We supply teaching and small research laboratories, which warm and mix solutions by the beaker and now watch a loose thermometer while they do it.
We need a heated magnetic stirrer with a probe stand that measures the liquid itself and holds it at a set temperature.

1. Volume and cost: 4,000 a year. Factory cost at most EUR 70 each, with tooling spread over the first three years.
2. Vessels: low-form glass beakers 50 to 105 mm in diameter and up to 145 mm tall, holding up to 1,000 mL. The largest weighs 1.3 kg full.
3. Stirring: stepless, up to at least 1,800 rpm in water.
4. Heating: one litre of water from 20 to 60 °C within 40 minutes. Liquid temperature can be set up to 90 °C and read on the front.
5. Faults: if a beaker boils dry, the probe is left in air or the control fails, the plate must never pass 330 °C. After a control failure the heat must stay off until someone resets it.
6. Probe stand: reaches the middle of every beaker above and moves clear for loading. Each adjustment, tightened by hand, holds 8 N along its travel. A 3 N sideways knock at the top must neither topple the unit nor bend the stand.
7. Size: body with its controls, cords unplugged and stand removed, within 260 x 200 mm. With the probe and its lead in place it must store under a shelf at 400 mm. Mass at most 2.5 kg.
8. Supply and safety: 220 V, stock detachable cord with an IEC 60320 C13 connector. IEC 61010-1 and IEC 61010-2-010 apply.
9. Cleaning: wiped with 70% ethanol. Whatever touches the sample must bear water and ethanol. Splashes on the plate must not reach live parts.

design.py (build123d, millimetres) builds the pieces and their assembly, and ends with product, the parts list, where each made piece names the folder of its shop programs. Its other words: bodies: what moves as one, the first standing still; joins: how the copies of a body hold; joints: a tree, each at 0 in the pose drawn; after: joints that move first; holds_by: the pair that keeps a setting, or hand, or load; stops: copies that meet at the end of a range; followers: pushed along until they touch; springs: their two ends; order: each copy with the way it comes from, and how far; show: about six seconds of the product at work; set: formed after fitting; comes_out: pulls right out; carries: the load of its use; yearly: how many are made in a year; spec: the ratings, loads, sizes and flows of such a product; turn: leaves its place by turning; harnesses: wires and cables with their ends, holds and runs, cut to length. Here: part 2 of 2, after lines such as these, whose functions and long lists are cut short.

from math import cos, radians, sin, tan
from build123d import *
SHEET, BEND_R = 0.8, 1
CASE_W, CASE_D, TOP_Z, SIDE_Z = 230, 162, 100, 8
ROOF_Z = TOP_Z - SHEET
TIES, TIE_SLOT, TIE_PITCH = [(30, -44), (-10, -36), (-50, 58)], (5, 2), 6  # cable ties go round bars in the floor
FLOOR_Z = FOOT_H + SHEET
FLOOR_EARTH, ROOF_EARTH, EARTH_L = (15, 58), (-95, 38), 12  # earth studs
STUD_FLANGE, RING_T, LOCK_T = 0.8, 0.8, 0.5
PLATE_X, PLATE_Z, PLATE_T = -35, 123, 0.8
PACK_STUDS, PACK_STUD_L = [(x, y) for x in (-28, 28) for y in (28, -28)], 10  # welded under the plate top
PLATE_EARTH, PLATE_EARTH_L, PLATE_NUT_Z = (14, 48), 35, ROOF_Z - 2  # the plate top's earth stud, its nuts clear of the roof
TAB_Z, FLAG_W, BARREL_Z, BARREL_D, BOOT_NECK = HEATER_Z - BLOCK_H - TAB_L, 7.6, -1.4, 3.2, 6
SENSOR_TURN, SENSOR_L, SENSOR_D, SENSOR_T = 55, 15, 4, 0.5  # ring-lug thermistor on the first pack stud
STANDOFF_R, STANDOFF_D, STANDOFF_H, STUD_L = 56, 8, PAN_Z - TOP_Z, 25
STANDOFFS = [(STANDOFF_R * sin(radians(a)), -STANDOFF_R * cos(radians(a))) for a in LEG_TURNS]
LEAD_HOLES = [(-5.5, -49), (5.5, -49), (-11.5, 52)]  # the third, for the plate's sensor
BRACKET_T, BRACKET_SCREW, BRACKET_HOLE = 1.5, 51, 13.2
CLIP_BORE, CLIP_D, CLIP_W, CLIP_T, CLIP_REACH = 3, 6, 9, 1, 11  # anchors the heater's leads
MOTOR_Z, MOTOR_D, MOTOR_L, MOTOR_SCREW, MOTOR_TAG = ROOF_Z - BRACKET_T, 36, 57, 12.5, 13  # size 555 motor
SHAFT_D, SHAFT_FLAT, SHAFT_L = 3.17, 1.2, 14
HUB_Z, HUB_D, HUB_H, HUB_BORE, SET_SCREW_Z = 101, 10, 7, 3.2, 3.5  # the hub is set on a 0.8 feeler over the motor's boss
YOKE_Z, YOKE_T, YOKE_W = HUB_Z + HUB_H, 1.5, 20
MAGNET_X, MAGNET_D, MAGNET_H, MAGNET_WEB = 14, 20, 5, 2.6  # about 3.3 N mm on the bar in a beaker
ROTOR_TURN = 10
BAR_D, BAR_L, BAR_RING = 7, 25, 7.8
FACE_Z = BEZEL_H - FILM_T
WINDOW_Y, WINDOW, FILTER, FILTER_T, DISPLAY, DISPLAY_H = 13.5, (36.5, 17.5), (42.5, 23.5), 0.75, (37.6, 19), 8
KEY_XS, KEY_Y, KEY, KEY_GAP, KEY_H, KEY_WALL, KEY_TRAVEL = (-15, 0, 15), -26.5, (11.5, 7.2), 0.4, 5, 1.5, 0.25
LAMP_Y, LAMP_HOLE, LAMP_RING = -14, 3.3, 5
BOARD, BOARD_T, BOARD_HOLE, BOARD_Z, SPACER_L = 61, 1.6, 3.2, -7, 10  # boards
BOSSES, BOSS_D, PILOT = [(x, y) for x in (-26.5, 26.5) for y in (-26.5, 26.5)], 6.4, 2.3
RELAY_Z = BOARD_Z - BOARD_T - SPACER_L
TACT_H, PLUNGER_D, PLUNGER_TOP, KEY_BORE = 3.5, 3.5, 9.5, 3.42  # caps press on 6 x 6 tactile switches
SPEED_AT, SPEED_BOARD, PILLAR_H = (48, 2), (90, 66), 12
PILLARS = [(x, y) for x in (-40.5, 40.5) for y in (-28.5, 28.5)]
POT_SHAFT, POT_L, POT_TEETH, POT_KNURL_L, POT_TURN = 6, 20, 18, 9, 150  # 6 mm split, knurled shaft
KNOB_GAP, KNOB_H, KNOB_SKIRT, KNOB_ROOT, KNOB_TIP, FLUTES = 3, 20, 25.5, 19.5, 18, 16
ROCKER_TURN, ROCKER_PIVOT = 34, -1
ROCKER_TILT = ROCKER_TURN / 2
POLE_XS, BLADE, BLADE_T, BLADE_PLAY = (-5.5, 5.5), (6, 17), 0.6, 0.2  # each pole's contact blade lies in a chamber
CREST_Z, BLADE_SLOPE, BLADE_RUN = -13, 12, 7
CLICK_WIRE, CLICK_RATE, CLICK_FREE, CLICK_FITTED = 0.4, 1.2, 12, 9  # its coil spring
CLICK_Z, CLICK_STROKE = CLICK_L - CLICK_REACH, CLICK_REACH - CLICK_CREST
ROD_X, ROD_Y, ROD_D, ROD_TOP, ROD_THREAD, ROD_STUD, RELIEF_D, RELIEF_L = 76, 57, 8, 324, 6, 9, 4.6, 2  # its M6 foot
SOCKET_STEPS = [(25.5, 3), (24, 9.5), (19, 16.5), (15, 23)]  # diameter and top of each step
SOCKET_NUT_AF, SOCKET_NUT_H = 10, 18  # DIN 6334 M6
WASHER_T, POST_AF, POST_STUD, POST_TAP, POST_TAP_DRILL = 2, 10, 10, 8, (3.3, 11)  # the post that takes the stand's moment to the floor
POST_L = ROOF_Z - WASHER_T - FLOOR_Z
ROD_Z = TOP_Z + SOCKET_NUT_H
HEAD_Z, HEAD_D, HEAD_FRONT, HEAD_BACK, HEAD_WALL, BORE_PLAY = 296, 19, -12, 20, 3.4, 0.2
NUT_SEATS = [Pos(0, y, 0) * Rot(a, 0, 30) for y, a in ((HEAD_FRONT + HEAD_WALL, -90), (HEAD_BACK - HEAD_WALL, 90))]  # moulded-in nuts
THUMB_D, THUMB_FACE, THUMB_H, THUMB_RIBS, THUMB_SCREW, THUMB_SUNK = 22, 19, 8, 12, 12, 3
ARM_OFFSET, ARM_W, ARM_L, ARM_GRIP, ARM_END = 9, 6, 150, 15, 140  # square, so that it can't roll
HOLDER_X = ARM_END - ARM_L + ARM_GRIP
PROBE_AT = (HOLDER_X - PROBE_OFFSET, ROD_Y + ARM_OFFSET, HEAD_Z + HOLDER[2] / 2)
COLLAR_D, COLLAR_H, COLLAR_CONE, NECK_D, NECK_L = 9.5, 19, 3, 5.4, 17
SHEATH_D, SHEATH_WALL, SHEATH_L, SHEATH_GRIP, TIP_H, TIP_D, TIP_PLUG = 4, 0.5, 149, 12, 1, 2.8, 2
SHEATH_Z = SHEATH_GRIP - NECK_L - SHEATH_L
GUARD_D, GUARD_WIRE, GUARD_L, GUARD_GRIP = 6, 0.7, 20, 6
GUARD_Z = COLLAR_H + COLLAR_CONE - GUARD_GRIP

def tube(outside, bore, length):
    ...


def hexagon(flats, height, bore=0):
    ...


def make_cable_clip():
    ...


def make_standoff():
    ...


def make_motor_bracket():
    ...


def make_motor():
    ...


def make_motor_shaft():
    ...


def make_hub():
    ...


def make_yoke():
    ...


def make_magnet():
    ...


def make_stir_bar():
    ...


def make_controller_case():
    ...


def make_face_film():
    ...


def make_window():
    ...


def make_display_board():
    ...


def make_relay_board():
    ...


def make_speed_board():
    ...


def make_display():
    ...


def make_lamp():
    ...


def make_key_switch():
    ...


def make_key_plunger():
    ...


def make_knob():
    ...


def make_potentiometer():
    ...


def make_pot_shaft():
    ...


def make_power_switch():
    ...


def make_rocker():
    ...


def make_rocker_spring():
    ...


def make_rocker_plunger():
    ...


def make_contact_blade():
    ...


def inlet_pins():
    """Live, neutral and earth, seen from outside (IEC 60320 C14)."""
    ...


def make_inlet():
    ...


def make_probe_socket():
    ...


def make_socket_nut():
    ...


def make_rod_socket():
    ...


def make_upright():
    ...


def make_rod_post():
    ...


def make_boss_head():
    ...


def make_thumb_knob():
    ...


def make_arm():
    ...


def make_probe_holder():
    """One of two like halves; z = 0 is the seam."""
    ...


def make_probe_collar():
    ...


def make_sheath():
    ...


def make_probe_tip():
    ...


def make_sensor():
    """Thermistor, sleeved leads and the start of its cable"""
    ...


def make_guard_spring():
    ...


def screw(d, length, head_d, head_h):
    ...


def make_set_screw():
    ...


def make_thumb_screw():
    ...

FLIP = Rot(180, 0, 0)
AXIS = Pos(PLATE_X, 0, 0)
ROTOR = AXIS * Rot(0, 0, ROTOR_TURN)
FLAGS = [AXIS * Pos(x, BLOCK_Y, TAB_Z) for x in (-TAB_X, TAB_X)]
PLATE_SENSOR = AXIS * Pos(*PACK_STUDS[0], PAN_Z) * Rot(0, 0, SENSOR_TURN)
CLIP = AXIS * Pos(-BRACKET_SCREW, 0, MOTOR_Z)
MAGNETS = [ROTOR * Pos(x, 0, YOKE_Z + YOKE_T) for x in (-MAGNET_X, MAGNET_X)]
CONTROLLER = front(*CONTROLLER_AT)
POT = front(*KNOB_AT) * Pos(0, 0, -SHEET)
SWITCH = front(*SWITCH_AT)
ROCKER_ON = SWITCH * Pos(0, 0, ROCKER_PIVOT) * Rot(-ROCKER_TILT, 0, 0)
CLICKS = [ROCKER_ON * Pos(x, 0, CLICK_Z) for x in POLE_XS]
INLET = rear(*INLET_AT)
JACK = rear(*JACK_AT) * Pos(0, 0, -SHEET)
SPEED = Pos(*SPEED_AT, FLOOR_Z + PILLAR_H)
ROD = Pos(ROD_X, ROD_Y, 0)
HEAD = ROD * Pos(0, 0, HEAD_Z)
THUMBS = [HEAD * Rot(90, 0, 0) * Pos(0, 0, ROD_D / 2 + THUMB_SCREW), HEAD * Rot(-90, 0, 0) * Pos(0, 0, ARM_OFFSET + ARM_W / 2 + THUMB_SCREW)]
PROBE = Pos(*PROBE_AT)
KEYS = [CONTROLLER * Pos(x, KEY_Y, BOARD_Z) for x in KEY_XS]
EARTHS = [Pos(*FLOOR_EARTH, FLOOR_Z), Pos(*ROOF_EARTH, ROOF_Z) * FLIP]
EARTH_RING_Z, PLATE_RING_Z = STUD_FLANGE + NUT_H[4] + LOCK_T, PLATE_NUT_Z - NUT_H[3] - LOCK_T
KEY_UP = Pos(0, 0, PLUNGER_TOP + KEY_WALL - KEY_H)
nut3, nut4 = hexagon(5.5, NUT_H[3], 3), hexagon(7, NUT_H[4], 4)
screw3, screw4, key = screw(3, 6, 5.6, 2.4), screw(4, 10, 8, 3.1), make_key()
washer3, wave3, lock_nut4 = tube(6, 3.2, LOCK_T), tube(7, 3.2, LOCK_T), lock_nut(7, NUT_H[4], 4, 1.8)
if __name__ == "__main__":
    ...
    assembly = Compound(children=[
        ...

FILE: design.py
        *[AXIS * Pos(*p, TOP_Z) * make_standoff() for p in STANDOFFS],  # Standoff
        *[AXIS * Pos(*p, ROOF_Z) * FLIP * wave3 for p in STANDOFFS],  # Plate spring washer
        *[AXIS * Pos(*p, ROOF_Z - LOCK_T) * FLIP * nut3 for p in STANDOFFS],  # Plate nut
        *[AXIS * Pos(*PLATE_EARTH, z) * FLIP * nut3 for z in (PLATE_NUT_Z, PLATE_RING_Z - RING_T)],  # Plate earth nut
        AXIS * Pos(*PLATE_EARTH, PLATE_RING_Z) * washer3,  # Plate lock washer-1
        AXIS * Pos(0, 0, MOTOR_Z) * make_motor_bracket(),  # Motor bracket-1
        *[AXIS * Pos(x, 0, TOP_Z) * screw(4, 10, 7.6, 1.8) for x in (-BRACKET_SCREW, BRACKET_SCREW)],  # Bracket screw
        CLIP * make_cable_clip(),  # Cable clip-1
        *[place * FLIP * lock_nut4 for place in (CLIP * Pos(0, 0, -CLIP_T), AXIS * Pos(BRACKET_SCREW, 0, MOTOR_Z))],  # Bracket nut
        AXIS * Pos(0, 0, MOTOR_Z) * make_motor(),  # Motor-1
        *[AXIS * Pos(x, 0, ROOF_Z) * washer3 for x in (-MOTOR_SCREW, MOTOR_SCREW)],  # Motor lock washer
        *[AXIS * Pos(x, 0, ROOF_Z + LOCK_T) * screw3 for x in (-MOTOR_SCREW, MOTOR_SCREW)],  # Motor screw
        ROTOR * Pos(0, 0, MOTOR_Z) * make_motor_shaft(),  # Motor shaft-1
        ROTOR * Pos(0, 0, HUB_Z) * make_hub(),  # Hub-1
        ROTOR * Pos(0, -SHAFT_FLAT - 4, HUB_Z + SET_SCREW_Z) * Rot(90, 0, 0) * make_set_screw(),  # Set screw-1
        ROTOR * Pos(0, 0, YOKE_Z) * make_yoke(),  # Yoke-1
        MAGNETS[0] * make_magnet(),  # North magnet-1
        MAGNETS[1] * make_magnet(),  # South magnet-1
        *[place * Pos(0, 0, MAGNET_WEB) * screw(3, 8, 5.6, 2.4) for place in MAGNETS],  # Magnet screw
        *[place * Pos(0, 0, -YOKE_T) * FLIP * washer3 for place in MAGNETS],  # Magnet lock washer
        *[place * Pos(0, 0, -YOKE_T - LOCK_T) * FLIP * nut3 for place in MAGNETS],  # Magnet nut
        ROTOR * Pos(0, 0, PLATE_Z + BAR_RING / 2) * make_stir_bar(),  # Stir bar-1
        CONTROLLER * make_controller_case(),  # Controller case-1
        CONTROLLER * Pos(0, 0, FACE_Z) * make_face_film(),  # Face film-1
        CONTROLLER * Pos(0, WINDOW_Y, FACE_Z - FILTER_T) * make_window(),  # Window-1
        CONTROLLER * Pos(0, 0, BOARD_Z - BOARD_T) * make_display_board(),  # Display board-1
        CONTROLLER * Pos(0, WINDOW_Y, BOARD_Z) * make_display(),  # Display-1
        *[CONTROLLER * Pos(x, LAMP_Y, BOARD_Z) * make_lamp() for x in KEY_XS],  # Lamp
        *[place * make_key_switch() for place in KEYS],  # Key switch
        *[place * make_key_plunger() for place in KEYS],  # Key plunger
        KEYS[0] * KEY_UP * key,  # Set key-1
        *[place * KEY_UP * key for place in KEYS[1:]],  # Arrow key
        *[CONTROLLER * Pos(*p, RELAY_Z) * tube(6, 3.2, SPACER_L) for p in BOSSES],  # Board spacer
        CONTROLLER * Pos(0, 0, RELAY_Z) * Rot(0, 180, 0) * make_relay_board(),  # Relay board-1
        *[CONTROLLER * Pos(*p, RELAY_Z - BOARD_T) * FLIP * screw(2.9, 19, 5.5, 2.4) for p in BOSSES],  # Controller screw
        SPEED * make_speed_board(),  # Speed board-1
        *[SPEED * Pos(*p, -PILLAR_H) * hexagon(5.5, PILLAR_H, 3) for p in PILLARS],  # Pillar
        *[SPEED * Pos(*p, -PILLAR_H - SHEET) * FLIP * screw3 for p in PILLARS],  # Pillar screw
        *[SPEED * Pos(*p, BOARD_T) * screw3 for p in PILLARS],  # Board screw
        POT * make_potentiometer(),  # Potentiometer-1
        POT * make_pot_shaft(),  # Pot shaft-1
        POT * Pos(0, 0, SHEET) * hexagon(10, 2, 7),  # Pot nut-1
        POT * Pos(0, 0, SHEET + KNOB_GAP) * make_knob(),  # Knob-1
        SWITCH * make_power_switch(),  # Power switch-1
        ROCKER_ON * make_rocker(),  # Rocker-1
        *[place * make_rocker_spring() for place in CLICKS],  # Rocker spring
        *[place * make_rocker_plunger() for place in CLICKS],  # Rocker plunger
        *[SWITCH * Pos(x, 0, CREST_Z) * make_contact_blade() for x in POLE_XS],  # Contact blade
        INLET * make_inlet(),  # Mains inlet-1
        JACK * make_probe_socket(),  # Probe socket-1
        JACK * Pos(0, 0, SHEET) * hexagon(8, 2, 6),  # Jack nut-1
        ROD * Pos(0, 0, TOP_Z) * make_rod_socket(),  # Rod socket-1
        ROD * Pos(0, 0, TOP_Z) * make_socket_nut(),  # Socket nut-1
        ROD * Pos(0, 0, ROOF_Z) * FLIP * tube(22, 6.6, WASHER_T),  # Socket washer-1
        ROD * Pos(0, 0, FLOOR_Z) * make_rod_post(),  # Rod post-1
        ROD * Pos(0, 0, ROD_Z) * make_upright(),  # Upright-1
        HEAD * make_boss_head(),  # Boss head-1
        *[HEAD * seat * nut4 for seat in NUT_SEATS],  # Clamp nut
        *[place * make_thumb_screw() for place in THUMBS],  # Thumb screw
        *[place * Pos(0, 0, -THUMB_SUNK) * make_thumb_knob() for place in THUMBS],  # Thumb knob
        Pos(ARM_END - ARM_L, ROD_Y + ARM_OFFSET, HEAD_Z) * Rot(0, 90, 0) * make_arm(),  # Arm-1
        *[Pos(HOLDER_X, ROD_Y + ARM_OFFSET, HEAD_Z) * Rot(a, 0, 0) * make_probe_holder() for a in (0, 180)],  # Probe holder
        PROBE * make_probe_collar(),  # Probe collar-1
        PROBE * Pos(0, 0, SHEATH_Z) * make_sheath(),  # Sheath-1
        PROBE * Pos(0, 0, SHEATH_Z) * make_probe_tip(),  # Probe tip-1
        PROBE * Pos(0, 0, SHEATH_Z + TIP_PLUG) * make_sensor(),  # Sensor-1
        PROBE * Pos(0, 0, GUARD_Z) * make_guard_spring(),  # Guard spring-1
    ])


def made(folder, material, finish, **more):
    return {"folder": folder, "material": material, "finish": finish, **more}


def bought(name, finish, material, grams, *threads):
    return {"bought": name, "finish": finish, "material": material, "grams": grams, "threads": list(threads)}


def thread(male, d, pitch, z0, z1, x=0):
    return {"male": male, "d": d, "pitch": pitch, "from": [x, 0, z0], "to": [x, 0, z1]}


def copies(name, count):
    return [f"{name}-{n + 1}" for n in range(count)]


def at(place, x=0, y=0, z=0):
    return [round(v, 2) for v in (place * Pos(x, y, z)).position]


def put(names, way, travel=30, **more):
    return {"put": [names] if isinstance(names, str) else names, "from": way, "travel": travel, **more}


def group(name, *steps):
    return {"group": name, "steps": list(steps)}


ABOVE, BELOW, FRONT, BEHIND, LEFT, RIGHT = [0, 0, 1], [0, 0, -1], [0, -1, 0], [0, 1, 0], [-1, 0, 0], [1, 0, 0]
GREY, BLACK, BRIGHT = "#d0d1d2 paint", "#1c1c1d plastic", "stainless steel"
MOTOR = "DC motor 555, 24 V 25 W, 2300 rpm at no load"  # 25 W is its input at stall; the bar and eddy currents in the plate slow it to about 2000 rpm
FLAG = "flag receptacle 6.3 x 0.8 in a silicone boot, for high temperature"
TACT = "tactile switch 6 x 6 x 9.5, 2.5 N, spring return"
POTENTIOMETER = "potentiometer 16 mm, 100k linear, 300 degrees, split knurled shaft"
ROCKER = f"rocker switch 22 x 30, two-pole, lit, 250 V 16 A, 6 N, springs {CLICK_RATE} N/mm, free length {CLICK_FREE}"
SWITCH_PARTS = ["Power switch-1", "Rocker-1", *copies("Rocker spring", 2), *copies("Rocker plunger", 2), *copies("Contact blade", 2)]
CLICK_PAIRS = [[f"Rocker plunger-{n}", f"Contact blade-{n}"] for n in (1, 2)]
STEM_WAY = [0, -cos(radians(ROCKER_TILT)), sin(radians(ROCKER_TILT))]
KEY_NAMES = ["set", "down", "up"]
KEY_CAPS = ["Set key-1", "Arrow key-1", "Arrow key-2"]
TOP_STUDS = [*copies("Pack stud", 4), "Plate earth stud-1"]
PROBE_PARTS = ["Probe collar-1", "Sheath-1", "Probe tip-1", "Sensor-1", "Guard spring-1"]
TIP_Z = PROBE_AT[2] + SHEATH_Z - TIP_H
PROBE_LIFT = PROBE_AT[2] - TIP_Z
HEAD_DOWN, HEAD_OFF = TOP_Z + SOCKET_STEPS[-1][1] - HEAD_Z + HEAD_D / 2, ROD_TOP - HEAD_Z + HEAD_D / 2
ARM_IN, ARM_OUT = ROD_X - HEAD_D / 2 - HOLDER_X, ROD_X - HEAD_D / 2 - ARM_END
LOOSE, UNSCREWED, SWING = 360, 7 * 360, 30

MAINS_WIRE, SIGNAL_WIRE, HOT_WIRE, EARTH_WIRE = "0.5 mm2", "AWG24", "0.5 mm2 white PTFE", "0.75 mm2 green-yellow"


def pins(on, by, place, out, **points):
    """A row of single terminals on a bought unit."""
    places = {pin: at(place, *p) for pin, p in points.items()}
    middle = [sum(v) / len(places) for v in zip(*places.values())]
    return {"on": on, "by": by, "at": middle, "out": out, "pins": places}


def switch_tabs(y):
    return pins("Power switch-1", "spade 6.3", SWITCH, BEHIND, L=(-5.5, y, -27), N=(5.5, y, -27))


def heater_tab(n):
    return {"on": "Heater-1", "drawn": f"Flag terminal-{n}", "by": "flag", "at": at(FLAGS[n - 1], -FLAG_W / 2, 0, BARREL_Z), "out": LEFT, "fitted_in_place": True}


def floor_tie(n, height):
    return {"tie": "Chassis-1", "at": [*TIES[n], FLOOR_Z + height], "along": LEFT}


def grommet(n):
    return {"by": f"Grommet-{n}", "at": at(AXIS, *LEAD_HOLES[n - 1], TOP_Z - SHEET / 2), "along": ABOVE}


# The leads to the cover are long enough to lift it off and lay it on its left side; the earth lead is the last to go taut.
harnesses = [
    {"name": "Supply", "after": "Jack nut-1",
     "ends": {"inlet": pins("Mains inlet-1", "spade 4.8", INLET, FRONT, L=(*inlet_pins()[0], -28), N=(*inlet_pins()[1], -28)), "switch": switch_tabs(6)},
     "runs": [["inlet", 100, [62, 0, 76], "switch"]],
     "wires": [["L in", "inlet.L", "switch.L", f"{MAINS_WIRE} brown", 1.1], ["N in", "inlet.N", "switch.N", f"{MAINS_WIRE} blue", 1.1]]},
    {"name": "Switched mains", "after": "Jack nut-1",
     "ends": {"switch": switch_tabs(-6), "speed": {"board": "Speed board-1", "ref": "J1"}, "relay": {"board": "Relay board-1", "ref": "J1"}},
     "holds": {"front": floor_tie(0, 1.8), "floor": floor_tie(1, 1.8)},
     "runs": [["switch", 70, "speed"], ["switch", 85, [76, -28, 40], [62, -42, 24], "front", 44, "floor", 95, [-58, -24, 14], [-74, -10, 30], "relay"]],
     "wires": [[net, f"switch.{net}", f"{end}.{pin}", f"{MAINS_WIRE} {colour}", amps]
               for net, pin, colour in (("L", 1, "brown"), ("N", 2, "blue")) for end, amps in (("speed", 0.2), ("relay", 0.9))]},
    {"name": "Earth", "after": "Plate lock washer-1",
     "ends": {"inlet": {"on": "Mains inlet-1", "by": "spade 4.8", "at": at(INLET, *inlet_pins()[2], -28), "out": FRONT, "after": "Mains inlet-1"},
              "chassis": {"on": "Earth stud-1", "by": "ring M4", "at": at(EARTHS[0], z=EARTH_RING_Z), "out": LEFT, "row": ABOVE, "after": "Earth lock washer-1"},
              "cover": {"on": "Earth stud-2", "by": "ring M4", "at": at(EARTHS[1], z=EARTH_RING_Z), "out": RIGHT, "row": BELOW},
              "plate": {"on": "Plate earth stud-1", "by": "ring M3", "at": at(AXIS, *PLATE_EARTH, PLATE_RING_Z), "out": LEFT, "row": BELOW}},
     "holds": {"floor": {**floor_tie(2, 1.3), "after": "Earth nut-2"}},
     "runs": [["inlet", 135, [36, 18, 64], [-8, 36, 52], [-18, 52, 28], "chassis"],
              ["chassis", 55, "floor", 280, [-100, 60, 20], [-104, 62, 50], [-70, 64, 55], [-25, 64, 48], [-14, 52, 68], [-50, 38, 82], "cover"],
              ["cover", 56, "plate"]],
     "wires": [["PE", "inlet.1", "chassis.1", EARTH_WIRE], ["PE", "chassis.1", "cover.1", EARTH_WIRE],
               ["PE", "cover.1", "plate.1", f"{EARTH_WIRE} silicone"]]},  # the plate's stud is hot, and takes a ring without a sleeve
    {"name": "Heater", "after": "Plate nut-3",
     "ends": {"relay": {"board": "Relay board-1", "ref": "J2"}, "left": heater_tab(1), "right": heater_tab(2)},
     "holds": {"clip": {"by": "Cable clip-1", "at": at(CLIP, -CLIP_REACH, 0, -CLIP_D / 2), "along": FRONT},
               "left hole": grommet(1), "right hole": grommet(2)},
     "runs": [{"via": via, "cover": "grey sleeve"} for via in (
         ["relay", 190, [-76, -5, 56], [-80, 15, 32], [-95, 38, 45], [-100, 30, 80], "clip"],  # hangs in a drip loop below its plug
         ["clip", 90, [-90, -20, 93], [-66, -45, 92], [-46, -48, 90], "left hole", 36, [-47, -49, 107], [-64, -45, 105], "left"],
         ["clip", 97, [-88, -18, 93], [-62, -40, 92], [-40, -42, 91], "right hole", 25, [-37, -44, 107], "right"])],
     "wires": [["N", "relay.1", "left.1", HOT_WIRE, 0.9], ["HEAT", "relay.4", "right.1", HOT_WIRE, 0.9]]},

    {"name": "Plate sensor", "after": "Plate nut-3",
     "ends": {"sensor": {"on": "Plate sensor-1", "by": "lead", "at": at(PLATE_SENSOR, SENSOR_L, 0, -SENSOR_D / 2),
                         "out": [cos(radians(SENSOR_TURN)), sin(radians(SENSOR_TURN)), 0]},
              "relay": {"board": "Relay board-1", "ref": "J4", "keyed": "label", "fitted_in_place": True}},
     "holds": {"hole": grommet(3), "can": {"tie": "Motor-1", "at": at(AXIS, 0, MOTOR_D / 2 + 1, 70), "along": BELOW}},
     "runs": [{"via": ["sensor", 23, "hole", 52, "can", 180, [-45, 28, 35], [-64, 12, 35], [-62, -8, 72], "relay"], "cover": "grey sleeve"}],
     "wires": [["PLATE", "sensor.1", "relay.1", "AWG28 white PTFE", 0.01], ["GND", "sensor.2", "relay.2", "AWG28 black PTFE", 0.01]]},
    {"name": "Motor", "after": "Set screw-1",
     "ends": {"board": {"board": "Speed board-1", "ref": "J2", "keyed": "label"},
              "motor": pins("Motor-1", "solder", AXIS * Pos(0, 0, MOTOR_Z - MOTOR_L - 5), BELOW, plus=(MOTOR_TAG, 0), minus=(-MOTOR_TAG, 0))},
     "holds": {"can": {"tie": "Motor-1", "at": at(AXIS, MOTOR_D / 2 + 1.6, 0, 48), "along": BELOW}},
     "runs": [["board", 190, [14, -14, 55], [45, -14, 70], [40, 0, 88], [-8, -4, 75], "can", 52, [-16, 6, 28], [-28, 5, 20], "motor"]],
     "wires": [["FUSED", "board.1", "motor.plus", "AWG22 red", 1.1], ["MOTOR", "board.2", "motor.minus", "AWG22 black", 1.1]]},
    {"name": "Speed", "after": "Knob-1",
     "ends": {"board": {"board": "Speed board-1", "ref": "J3"},
              "pot": pins("Potentiometer-1", "solder", POT, BEHIND, a=(-5, -15, -3), b=(0, -15, -3), c=(5, -15, -3))},
     "runs": [["board", 70, "pot"]],
     "wires": [[net, f"board.{n + 1}", f"pot.{lug}", f"{SIGNAL_WIRE} {colour}", 0.01]
               for n, (net, lug, colour) in enumerate((("CHARGE", "a", "red"), ("RAMP", "b", "yellow"), ("DRAIN", "c", "black")))]},  # clockwise lengthens the pulse
    {"name": "Controller link", "after": "Relay board-1",
     "ends": {"display": {"board": "Display board-1", "ref": "J1"}, "relay": {"board": "Relay board-1", "ref": "J3"}},
     "runs": [["display", 45, "relay"]],
     "wires": [[net, f"display.{n + 1}", f"relay.{n + 1}", f"{SIGNAL_WIRE} {colour}", 0.1]
               for n, (net, colour) in enumerate((("+5V", "red"), ("GND", "black"), ("RELAY", "white"), ("PLATE", "yellow")))]},
    {"name": "Probe input", "after": "Set key-1",
     "ends": {"board": {"board": "Display board-1", "ref": "J2"}, "socket": pins("Probe socket-1", "solder", JACK, FRONT, tip=(-2.5, 0, -16), sleeve=(2.5, 0, -16))},
     "runs": [["board", 140, [-10, -28, 58], [-4, 15, 78], "socket"]],
     "wires": [["PROBE", "board.1", "socket.tip", f"{SIGNAL_WIRE} white", 0.01], ["GND", "board.2", "socket.sleeve", f"{SIGNAL_WIRE} black", 0.01]]},
    {"name": "Probe lead",
     "ends": {"probe": {"on": "Sensor-1", "by": "lead", "at": at(PROBE, z=GUARD_Z + GUARD_L), "out": ABOVE},
              "plug": {"on": "Probe socket-1", "by": "jack", "at": at(JACK, z=4.5), "out": BEHIND, "exit": BELOW, "fitted_in_place": True}},
     "runs": [["probe", 540, [-5, 70, 348], [20, 75, 346], [48, 81, 332], [75, 92, 306], [86, 94, 270], [90, 96, 215],
               [85, 100, 146], [70, 100, 50], [30, 100, 10], "plug"]],
     "cables": [{"kind": "2x0.14 black sensor cable", "d": 2.6, "from": "probe", "to": "plug", "cores": [["PROBE", "1", "1", "white", 0.01], ["GND", "2", "2", "black", 0.01]]}]},
]


def act(name, joint, start, end, grip, where, by, curve, hold="Chassis-1", source="worked"):
    return {"act": name, "joint": joint, "from": start, "to": end, "grip": grip, "at": where, "hold": hold, "by": by, "curve": curve, "source": source}


USUAL = "usual values, not measured"
THUMB_GRIP, THUMB_BY = at(THUMBS[0], THUMB_D / 2), [["Thumb screw-1", "Upright-1"], ["Thumb screw-1", "Clamp nut-1"]]
PROBE_GRIP, PROBE_BY = at(PROBE, z=COLLAR_H / 2), [["Probe collar-1", "Probe holder-1"]]
acts = [
    act("lift the probe out", "probe", 0, PROBE_LIFT, "Probe collar-1", PROBE_GRIP, PROBE_BY, [[0, 0.2], [PROBE_LIFT, 0.2]], "Probe holder-1"),
    {"act": "lift", "mate": "beaker 1000 ml", "from": 0, "to": 30, "at": at(AXIS, z=PLATE_Z), "hold": "Plate top-1", "by": ["weight of the full beaker"],
     "curve": [[0, 13], [30, 13]], "source": "worked"},
    act("loosen each thumbscrew", "rod clamp", 0, LOOSE, "Thumb knob-1", THUMB_GRIP, THUMB_BY, [[0, 350], [30, 150], [60, 5], [LOOSE, 5]], "Boss head-1", USUAL),
    act("raise the boss head", "stand.slide", 0, 15, "Boss head-1", at(HEAD, HEAD_D / 2), [["Boss head-1", "Upright-1"]], [[0, 0.9], [15, 0.9]]),
    act("swing the empty holder over the beaker", "stand.turn", 0, SWING, "Boss head-1", at(HEAD, HEAD_D / 2), [["Boss head-1", "Upright-1"]],
        [[0, 0.2], [SWING, 0.2]]),
    act("slide the arm", "reach", 0, -30, "Probe holder-1", at(PROBE, -15), [["Arm-1", "Boss head-1"]], [[0, 0.18], [-30, 0.24]], "Boss head-1"),
    act("tighten each thumbscrew", "rod clamp", LOOSE, 0, "Thumb knob-1", THUMB_GRIP, THUMB_BY, [[LOOSE, 5], [60, 5], [30, 200], [0, 450]], "Boss head-1", USUAL),
    act("lower the probe through the holder", "probe", PROBE_LIFT, 0, "Probe collar-1", PROBE_GRIP, PROBE_BY, [[PROBE_LIFT, -0.2], [0, -0.2]], "Probe holder-1"),
    act("switch off", "power", 0, ROCKER_TURN, "Rocker-1", at(SWITCH, 0, -6, 9), [*copies("Rocker spring", 2), *CLICK_PAIRS],
        [[0, 5.8], [8, 4.7], [15, 3.6], [ROCKER_TILT, 1.1], [19, -1.1], [26, -2], [33, -2.7], [ROCKER_TURN, 0]]),
    act("set the speed", "speed", -POT_TURN, POT_TURN, "Knob-1", at(POT, KNOB_TIP / 2, 0, 18), ["grease and wiper of the potentiometer"],
        [[-POT_TURN, 12], [5 - POT_TURN, 10], [POT_TURN, 10]], source=USUAL),
    act("key press", "set", 0, KEY_TRAVEL, "Set key-1", at(KEYS[0], z=PLUNGER_TOP + KEY_WALL), ["the bought switch's snap dome"],
        [[0, 0.5], [0.15, 2.5], [0.2, 1.3], [KEY_TRAVEL, 2.5]], source=USUAL),
]

product = {
    "name": "Heated magnetic stirrer with probe stand",
    "yearly": 4000,
    "pieces": {
        "Chassis": made("chassis", "steel DC01", GREY),
        "Cover": made("cover", "steel DC01", GREY),
        "Lug": made("lug", "steel DC01", GREY),
        "Foot": made("foot", "rubber NR", "black rubber"),
        "Plate top": made("plate_top", "stainless steel 304", BRIGHT),
        "Pan": made("pan", "stainless steel 304", BRIGHT),
        "Spreader": made("spreader", "aluminium 3003-H14", "aluminium"),
        "Upper mica": made("upper_mica", "mica sheet", "#b9b2a0 plastic"),
        "Lower mica": made("lower_mica", "mica sheet", "#b9b2a0 plastic"),
        "Pad": made("pad", "ceramic fibre board", "#eeeeea plastic"),
        "Standoff": made("standoff", "ceramic steatite", "#f2f2f0 plastic"),
        "Motor bracket": made("motor_bracket", "galvanised steel DX51D", "zinc steel"),
        "Hub": made("hub", "mild steel S235", "zinc steel", set=True),
        "Yoke": made("yoke", "galvanised steel DX51D", "zinc steel"),
        "Controller case": made("controller_case", "ABS V0", "#9a9b9b plastic"),
        "Face film": made("face_film", "polyester film", "#6b6b73 plastic"),
        "Window": made("window", "PC", "#d01018 clear"),
        "Set key": made("key", "ABS", "#1273b8 plastic"),
        "Arrow key": made("key", "ABS", "#9c2428 plastic"),
        "Display board": made("display_board", "FR4", "green"),
        "Relay board": made("relay_board", "FR4", "green"),
        "Speed board": made("speed_board", "FR4", "green"),
        "Knob": made("knob", "ABS", "#666665 plastic"),
        "Rod socket": made("rod_socket", "PA6-GF30", BLACK),
        "Upright": made("upright", "stainless steel 303", BRIGHT, threads=[thread(True, ROD_THREAD, 1, -RELIEF_L, -ROD_STUD)]),
        "Rod post": made("rod_post", "free-cutting steel 11SMnPb30", "zinc steel",
                         threads=[thread(True, ROD_THREAD, 1, POST_L + RELIEF_L, POST_L + POST_STUD), thread(False, 4, 0.7, 0, POST_TAP)]),
        "Boss head": made("boss_head", "bakelite", BLACK),
        "Thumb knob": made("thumb_knob", "PA6-GF30", BLACK),
        "Arm": made("arm", "stainless steel 303", BRIGHT),
        "Probe holder": made("probe_holder", "PA6-GF30", "#2b2b2c plastic"),
        "Probe collar": made("probe_collar", "stainless steel 304", BRIGHT),
        "Sheath": made("sheath", "stainless steel 316", BRIGHT),
        "Probe tip": made("probe_tip", "stainless steel 316", BRIGHT),
        "Guard spring": made("guard_spring", "stainless steel 304", BRIGHT),
        "Heater": bought("mica heating element 220 V 200 W with thermal cut-out 290 C, reset by hand", "#77777a paint", "mica", 30),
        "Plate sensor": bought("ring-lug NTC thermistor 100k, to 300 C, with PTFE leads", "nickel", "brass", 1.5),  # the controller holds the plate under 250 C
        "Flag terminal": bought(FLAG, "nickel", "steel", 1),
        "Terminal boot": bought(FLAG, "#8c8c8c rubber", "silicone rubber", 0.3),
        "Motor": bought(MOTOR, "zinc steel", "steel", 220, *[thread(False, 3, 0.5, 0, -6, x) for x in (-MOTOR_SCREW, MOTOR_SCREW)]),
        "Motor shaft": bought(MOTOR, "steel", "steel", 1.5),
        **{f"{pole} magnet": bought(f"samarium-cobalt magnet 20 x 5, counterbored for M3 on its {pole.lower()} face", "nickel", "samarium-cobalt", 12)
           for pole in ("North", "South")},
        "Stir bar": bought("magnetic stir bar 7 x 25, PTFE over alnico", "white plastic", "PTFE over an iron alloy magnet", 4),
        "Display": {**bought("LED display, three digits 14 mm, red, common cathode", "#5a1216 plastic", "epoxy", 6), "inside": "#ff1010 plastic"},
        "Lamp": bought("red LED lamp 3 mm 5 mA on a spacer", "#e01010 plastic", "epoxy", 0.3),
        "Key switch": bought(TACT, BLACK, "PA6", 0.3),
        "Key plunger": bought(TACT, BLACK, "PA6", 0.1),
        "Potentiometer": bought(POTENTIOMETER, "zinc steel", "steel", 7, thread(True, 7, 0.75, 0, 6.5)),
        "Pot shaft": bought(POTENTIOMETER, "aluminium", "aluminium", 2),
        "Pot nut": bought("panel nut M7 x 0.75", "zinc steel", "steel", 1, thread(False, 7, 0.75, 0, 2)),
        "Power switch": bought(ROCKER, BLACK, "PA6", 12),
        "Rocker": bought(ROCKER, "#0a9a86 plastic", "PC", 3),
        "Rocker spring": bought(ROCKER, "steel", "spring steel", 0.1),
        "Rocker plunger": bought(ROCKER, "white plastic", "PA6", 0.06),
        "Contact blade": bought(ROCKER, "brass", "brass", 0.5),
        "Mains inlet": bought("mains inlet IEC C14 with fuse 5 x 20, 2 A 250 V, snap-in", BLACK, "PA6", 14),
        "Probe socket": bought("panel jack socket 3.5 mm, two-pole", BLACK, "PA6", 2, thread(True, 6, 0.5, 0, 4.5)),
        "Jack nut": bought("panel nut M6 x 0.5", "nickel", "brass", 0.5, thread(False, 6, 0.5, 0, 2)),
        "Sensor": bought("NTC thermistor 10k with sleeved leads", BLACK, "epoxy", 1),
        **{name: bought(f"weld stud ISO 13918 PT M3 x {length}", BRIGHT, "stainless steel 304", grams, thread(True, 3, 0.5, -2, -length))
           for name, length, grams in (("Plate stud", STUD_L, 1.3), ("Pack stud", PACK_STUD_L, 0.6), ("Plate earth stud", PLATE_EARTH_L, 1.7))},
        "Pack spacer": bought("brass spacer 8 x 3.2 x 3", "nickel", "brass", 1.1),
        "Pack nut": {"bought": "ISO4032 M3", "finish": BRIGHT},
        **{f"{name} spring washer": {"bought": "DIN137 M3", "finish": BRIGHT} for name in ("Pack", "Plate")},
        "Wall pin": bought("weld pin 4 x 8, pointed, without flange", "copper", "steel", 0.6),
        "Cable clip": bought("P-clip 3 mm for M4, steel with a silicone liner", "zinc steel", "steel", 1.5),
        "Earth stud": bought("weld stud ISO 13918 PT M4 x 12", "copper", "steel", 1.2, thread(True, 4, 0.7, -STUD_FLANGE, -EARTH_L)),
        "Weld nut": bought("weld nut DIN 929 M4", "steel", "steel", 1.2, thread(False, 4, 0.7, 0, 3.5)),
        "Grommet": bought("grommet for a 5 mm hole, bore 1.8", "#8c8c8c rubber", "silicone rubber", 0.2),
        "Bracket screw": bought("mushroom head screw M4 x 10, cross recess", "zinc steel", "steel", 1.3, thread(True, 4, 0.7, 0, -10)),
        "Socket nut": bought("coupling nut DIN 6334 M6", "zinc steel", "steel", 8, thread(False, 6, 1, 0, SOCKET_NUT_H)),
        "Socket washer": bought("wide washer ISO 7094 M6", "zinc steel", "steel", 5.5),
        "Earth lock washer": bought("toothed lock washer DIN 6798 A M4", "zinc steel", "steel", 0.15),
        **{f"{name} lock washer": bought("toothed lock washer DIN 6798 A M3", "zinc steel", "steel", 0.08) for name in ("Plate", "Motor", "Magnet")},
        "Board spacer": bought("nylon spacer 6 x 3.2 x 10", "white plastic", "PA6", 0.3),
        "Pillar": bought("hexagon spacer M3 x 12", "brass", "brass", 2, thread(False, 3, 0.5, 0, PILLAR_H)),
        **{name: {"bought": size} for name, size in {
            "Case screw": "ISO7045 M4x6", "Foot screw": "ISO7045 M4x10", "Foot nut": "ISO10511 M4",
            "Earth nut": "ISO4032 M4", "Plate nut": "ISO4032 M3", "Plate earth nut": "ISO4032 M3", "Bracket nut": "ISO10511 M4",
            "Motor screw": "ISO7045 M3x6", "Set screw": "ISO4026 M3x4", "Magnet screw": "ISO7045 M3x8", "Magnet nut": "ISO4032 M3",
            "Controller screw": "TAPPING 2.9x19", "Pillar screw": "ISO7045 M3x6", "Board screw": "ISO7045 M3x6",
            "Clamp nut": "ISO4032 M4", "Thumb screw": "ISO4017 M4x12"}.items()},
    },
    "bodies": {
        "frame": ["Chassis-1"],
        "rotor": ["Motor shaft-1", "Hub-1", "Set screw-1", "Yoke-1", "North magnet-1", "South magnet-1", *copies("Magnet screw", 2),
                  *copies("Magnet lock washer", 2), *copies("Magnet nut", 2), "Stir bar-1"],  # the bar lies loose and follows the magnets
        "knob": ["Pot shaft-1", "Knob-1"],
        "rocker": ["Rocker-1", *copies("Rocker spring", 2)],
        **{f"plunger {n}": [f"Rocker plunger-{n}"] for n in (1, 2)},
        **{f"{name} key": [f"Key plunger-{n + 1}", KEY_CAPS[n]] for n, name in enumerate(KEY_NAMES)},
        "head": ["Boss head-1", *copies("Clamp nut", 2)],
        "rod thumbscrew": ["Thumb screw-1", "Thumb knob-1"],
        "arm thumbscrew": ["Thumb screw-2", "Thumb knob-2"],
        "arm": ["Arm-1", *copies("Probe holder", 2)],
        "probe": PROBE_PARTS,
    },
    "joins": [
        *[[lug, "Cover-1", "weld"] for lug in copies("Lug", 4)],  # spot welds, in a jig that takes the nuts
        *[[f"Weld nut-{n}", f"Lug-{n}", "weld"] for n in (1, 2, 3, 4)],  # projection welds
        ["Earth stud-1", "Chassis-1", "weld"], ["Earth stud-2", "Cover-1", "weld"],  # capacitor discharge
        *[[stud, "Pan-1", "weld"] for stud in copies("Plate stud", 3)],  # capacitor discharge
        *[[stud, "Plate top-1", "weld"] for stud in TOP_STUDS],  # capacitor discharge
        *[[pin, "Cover-1", "weld"] for pin in copies("Wall pin", 4)],  # capacitor discharge
        *[[flag, "Heater-1", "press"] for flag in copies("Flag terminal", 2)],
        *[[f"Terminal boot-{n}", f"Flag terminal-{n}", "press"] for n in (1, 2)],
        ["Hub-1", "Yoke-1", "stake"],
        ["Stir bar-1", "North magnet-1", "magnet"],  # both magnets pull it through the plate, without touching
        ["Face film-1", "Controller case-1", "glue"],
        ["Window-1", "Face film-1", "glue"],
        *[[part, "Display board-1", "solder"] for part in ["Display-1", *copies("Lamp", 3), *copies("Key switch", 3)]],
        *[[cap, f"Key plunger-{n + 1}", "press"] for n, cap in enumerate(KEY_CAPS)],
        *[[unit, "Chassis-1", "snap"] for unit in ("Controller case-1", "Power switch-1", "Mains inlet-1")],
        ["Knob-1", "Pot shaft-1", "press"],
        ["Rod socket-1", "Socket nut-1", "overmould"],
        *[["Boss head-1", nut, "overmould"] for nut in copies("Clamp nut", 2)],
        *[[f"Thumb knob-{n}", f"Thumb screw-{n}", "overmould"] for n in (1, 2)],
        ["Probe holder-1", "Probe holder-2", "glue"],  # epoxy
        *[[half, "Arm-1", "glue"] for half in copies("Probe holder", 2)],
        ["Probe tip-1", "Sheath-1", "weld"],  # laser
        ["Sheath-1", "Probe collar-1", "crimp"],  # the collar is drawn without its two crimps
        ["Guard spring-1", "Probe collar-1", "crimp"],
        ["Sensor-1", "Sheath-1", "glue"],  # potted
    ],
    "joints": [
        {"name": "stir", "type": "hinge", "on": "frame", "moves": "rotor", "at": at(AXIS, z=MOTOR_Z), "axis": ABOVE},
        {"name": "speed", "type": "hinge", "on": "frame", "moves": "knob", "at": at(POT), "axis": BEHIND, "range": [-POT_TURN, POT_TURN],
         "holds_by": ["Pot shaft-1", "Potentiometer-1"]},
        {"name": "power", "type": "hinge", "on": "frame", "moves": "rocker", "at": at(SWITCH, z=ROCKER_PIVOT), "axis": RIGHT, "range": [0, ROCKER_TURN],
         "holds_by": CLICK_PAIRS[0]},
        *[{"name": f"click {n}", "type": "slide", "on": "rocker", "moves": f"plunger {n}", "at": at(place), "axis": STEM_WAY, "range": [0, CLICK_STROKE]}
          for n, place in enumerate(CLICKS, 1)],
        *[{"name": name, "type": "slide", "on": "frame", "moves": f"{name} key", "at": at(place, z=TACT_H), "axis": BEHIND, "range": [0, KEY_TRAVEL]}
          for name, place in zip(KEY_NAMES, KEYS)],
        {"name": "stand", "type": "turn-slide", "on": "frame", "moves": "head", "at": at(HEAD), "axis": ABOVE,
         "range": {"slide": [HEAD_DOWN, HEAD_OFF], "turn": [-180, 180]}, "comes_out": True, "after": {"probe": PROBE_LIFT, "rod clamp": LOOSE},
         "holds_by": ["Thumb screw-1", "Upright-1"]},
        {"name": "rod clamp", "type": "screw", "on": "head", "moves": "rod thumbscrew", "at": at(THUMBS[0]), "axis": FRONT, "pitch": 0.7,
         "range": [0, UNSCREWED], "comes_out": True},
        {"name": "arm clamp", "type": "screw", "on": "head", "moves": "arm thumbscrew", "at": at(THUMBS[1]), "axis": BEHIND, "pitch": 0.7,
         "range": [0, UNSCREWED], "comes_out": True},
        {"name": "reach", "type": "slide", "on": "head", "moves": "arm", "at": at(HEAD, y=ARM_OFFSET), "axis": RIGHT,
         "range": [ARM_OUT, ARM_IN], "comes_out": True, "after": {"arm clamp": LOOSE}, "holds_by": ["Thumb screw-2", "Arm-1"]},
        {"name": "probe", "type": "slide", "on": "arm", "moves": "probe", "at": at(PROBE), "axis": ABOVE, "range": [0, PROBE_LIFT],
         "comes_out": True},  # it also turns freely in its hole
    ],
    "stops": [
        {"joint": "probe", "at": 0, "between": ["Probe collar-1", "Probe holder-1"]},
        {"joint": "reach", "at": ARM_IN, "between": ["Probe holder-1", "Boss head-1"]},
        {"joint": "stand.slide", "at": HEAD_DOWN, "between": ["Boss head-1", "Rod socket-1"]},
        *[{"joint": "power", "at": end, "between": ["Rocker-1", "Power switch-1"]} for end in (0, ROCKER_TURN)],
    ],
    "followers": [{"joint": f"click {n}", "between": pair, "toward": -1} for n, pair in enumerate(CLICK_PAIRS, 1)],
    "springs": [{"copy": f"Rocker spring-{n}", "from": [f"plunger {n}", at(place)], "to": ["rocker", at(place, z=CLICK_FITTED)]}
                for n, place in enumerate(CLICKS, 1)],
    "order": [
        group("hot plate",
              group("studded pan", {"put": ["Pan-1"]}, put(copies("Plate stud", 3), BELOW)),
              {"put": ["Plate top-1"]}, put(TOP_STUDS, BELOW), put("Spreader-1", BELOW, 40), put(copies("Pack spacer", 4), BELOW),
              *[put(layer, BELOW, 40) for layer in ("Upper mica-1", "Heater-1", "Lower mica-1", "Pad-1", "@studded pan")], put("Plate sensor-1", BELOW),
              put(copies("Pack spring washer", 4), BELOW), put(copies("Pack nut", 4), BELOW), put(copies("Standoff", 3), BELOW),
              *[put([f"Flag terminal-{n}", f"Terminal boot-{n}"], BELOW) for n in (1, 2)]),  # crimped on leads already threaded through the cover
        group("rotor", {"put": ["Hub-1"]}, put("Yoke-1", ABOVE), put("North magnet-1", ABOVE), put("South magnet-1", ABOVE),  # checked with a pole finder
              put(copies("Magnet screw", 2), ABOVE), put(copies("Magnet lock washer", 2), BELOW), put(copies("Magnet nut", 2), BELOW)),
        group("drive", {"put": ["Motor-1", "Motor shaft-1"]}, put("Motor bracket-1", ABOVE), put(copies("Motor lock washer", 2), ABOVE),
              put(copies("Motor screw", 2), ABOVE),
              put("@rotor", ABOVE), put("Set screw-1", [sin(radians(ROTOR_TURN)), -cos(radians(ROTOR_TURN)), 0], 10)),  # with thread locker
        group("socket", {"put": ["Socket nut-1"]}, put("Rod socket-1", ABOVE)),
        *[group(f"lug {n}", {"put": [f"Lug-{n}"]}, put(f"Weld nut-{n}", ABOVE)) for n in (1, 2, 3, 4)],
        group("top", {"put": ["Cover-1"]}, *[put(f"@lug {n}", BELOW) for n in (1, 2, 3, 4)], put(["Earth stud-2", *copies("Wall pin", 4)], BELOW),
              put(copies("Grommet", 3), ABOVE), put("@drive", BELOW, 100), put(copies("Bracket screw", 2), ABOVE), put("Cable clip-1", BELOW),
              put(copies("Bracket nut", 2), BELOW), put("@hot plate", ABOVE, 40), put(copies("Plate spring washer", 3), BELOW), put(copies("Plate nut", 3), BELOW),
              put(["Earth nut-3", "Plate earth nut-1"], BELOW), put(["Earth lock washer-2", "Plate lock washer-1"], BELOW),
              put(["Earth nut-4", "Plate earth nut-2"], BELOW),
              put("@socket", ABOVE), put("Socket washer-1", BELOW), put("Rod post-1", BELOW)),  # with thread locker
        group("display", {"put": ["Display board-1"]}, put(["Display-1", *copies("Lamp", 3)], FRONT),
              *[put([f"Key switch-{n}", f"Key plunger-{n}"], FRONT) for n in (1, 2, 3)], put(KEY_CAPS, FRONT),
              put(copies("Board spacer", 4), BEHIND), put("Relay board-1", BEHIND)),  # stacked on jig pins and plugged outside the sleeve
        group("controller", {"put": ["Controller case-1"]}, put("Window-1", FRONT), put("Face film-1", FRONT), put("@display", BEHIND, 70),
              put(copies("Controller screw", 4), BEHIND, 60)),
        *[group(f"thumbscrew {n}", {"put": [f"Thumb screw-{n}"]}, put(f"Thumb knob-{n}", way)) for n, way in ((1, FRONT), (2, BEHIND))],
        group("head", {"put": ["Boss head-1"]}, put("Clamp nut-1", FRONT), put("Clamp nut-2", BEHIND)),
        group("arm", {"put": ["Probe holder-2"]}, put("Arm-1", ABOVE), put("Probe holder-1", ABOVE)),
        group("probe", {"put": ["Sheath-1"]}, put("Probe tip-1", BELOW), put("Probe collar-1", ABOVE), put("Sensor-1", ABOVE, 210), put("Guard spring-1", ABOVE)),
        {"put": ["Chassis-1"]}, put("Earth stud-1", ABOVE),
        put(copies("Foot", 4), BELOW), put(copies("Foot screw", 4), BELOW), put(copies("Foot nut", 4), ABOVE),
        put(copies("Pillar", 4), ABOVE), put(copies("Pillar screw", 4), BELOW), put("Speed board-1", ABOVE, 90), put(copies("Board screw", 4), ABOVE),
        put("@controller", FRONT, 70),
        put(["Potentiometer-1", "Pot shaft-1"], BEHIND, 40), put("Pot nut-1", FRONT), put("Knob-1", FRONT),
        put(SWITCH_PARTS, FRONT, 40), put("Mains inlet-1", BEHIND, 40), put("Probe socket-1", FRONT), put("Jack nut-1", BEHIND),
        put("Earth nut-1", ABOVE), put("Earth lock washer-1", ABOVE), put("Earth nut-2", ABOVE),  # the top lies beside the chassis
        put("@top", ABOVE, 110), put(copies("Case screw", 5), BELOW),  # with thread locker
        put("Upright-1", ABOVE), put("@head", ABOVE, 50), put("@thumbscrew 1", FRONT), put("@arm", LEFT, 90), put("@thumbscrew 2", BEHIND),
        put("@probe", ABOVE, 170), put("Stir bar-1", ABOVE),
    ],
    "harnesses": harnesses,
    "carries": [{"on": ["Plate top-1"], "newtons": 15}],
    "spec": {"volts": 220, "watts": 225, "rpm": 2000, "grams": 2000, "hot": {"Heater-1": 300}, "range_c": [0, 100],
             "wetted": ["Sheath-1", "Probe tip-1", "Stir bar-1"], "meets": ["water", "ethanol"], "acts": acts,
             "loads": [{"on": "Boss head-1", "newtons": 10, "way": BELOW, "at": at(HEAD)}]},
    "show": [
        {"move": {"probe": PROBE_LIFT, "rod clamp": LOOSE}, "seconds": 0.8},
        {"move": {"stand.turn": SWING}, "seconds": 0.8},
        {"move": {"rod clamp": 0, "probe": 0, "set": KEY_TRAVEL}, "seconds": 0.8},
        {"light": True, "move": {"set": 0, "speed": POT_TURN, "stir": 360}, "seconds": 1},
        {"light": True, "move": {"stir": 2880}, "seconds": 3, "steady": True},
    ],
}
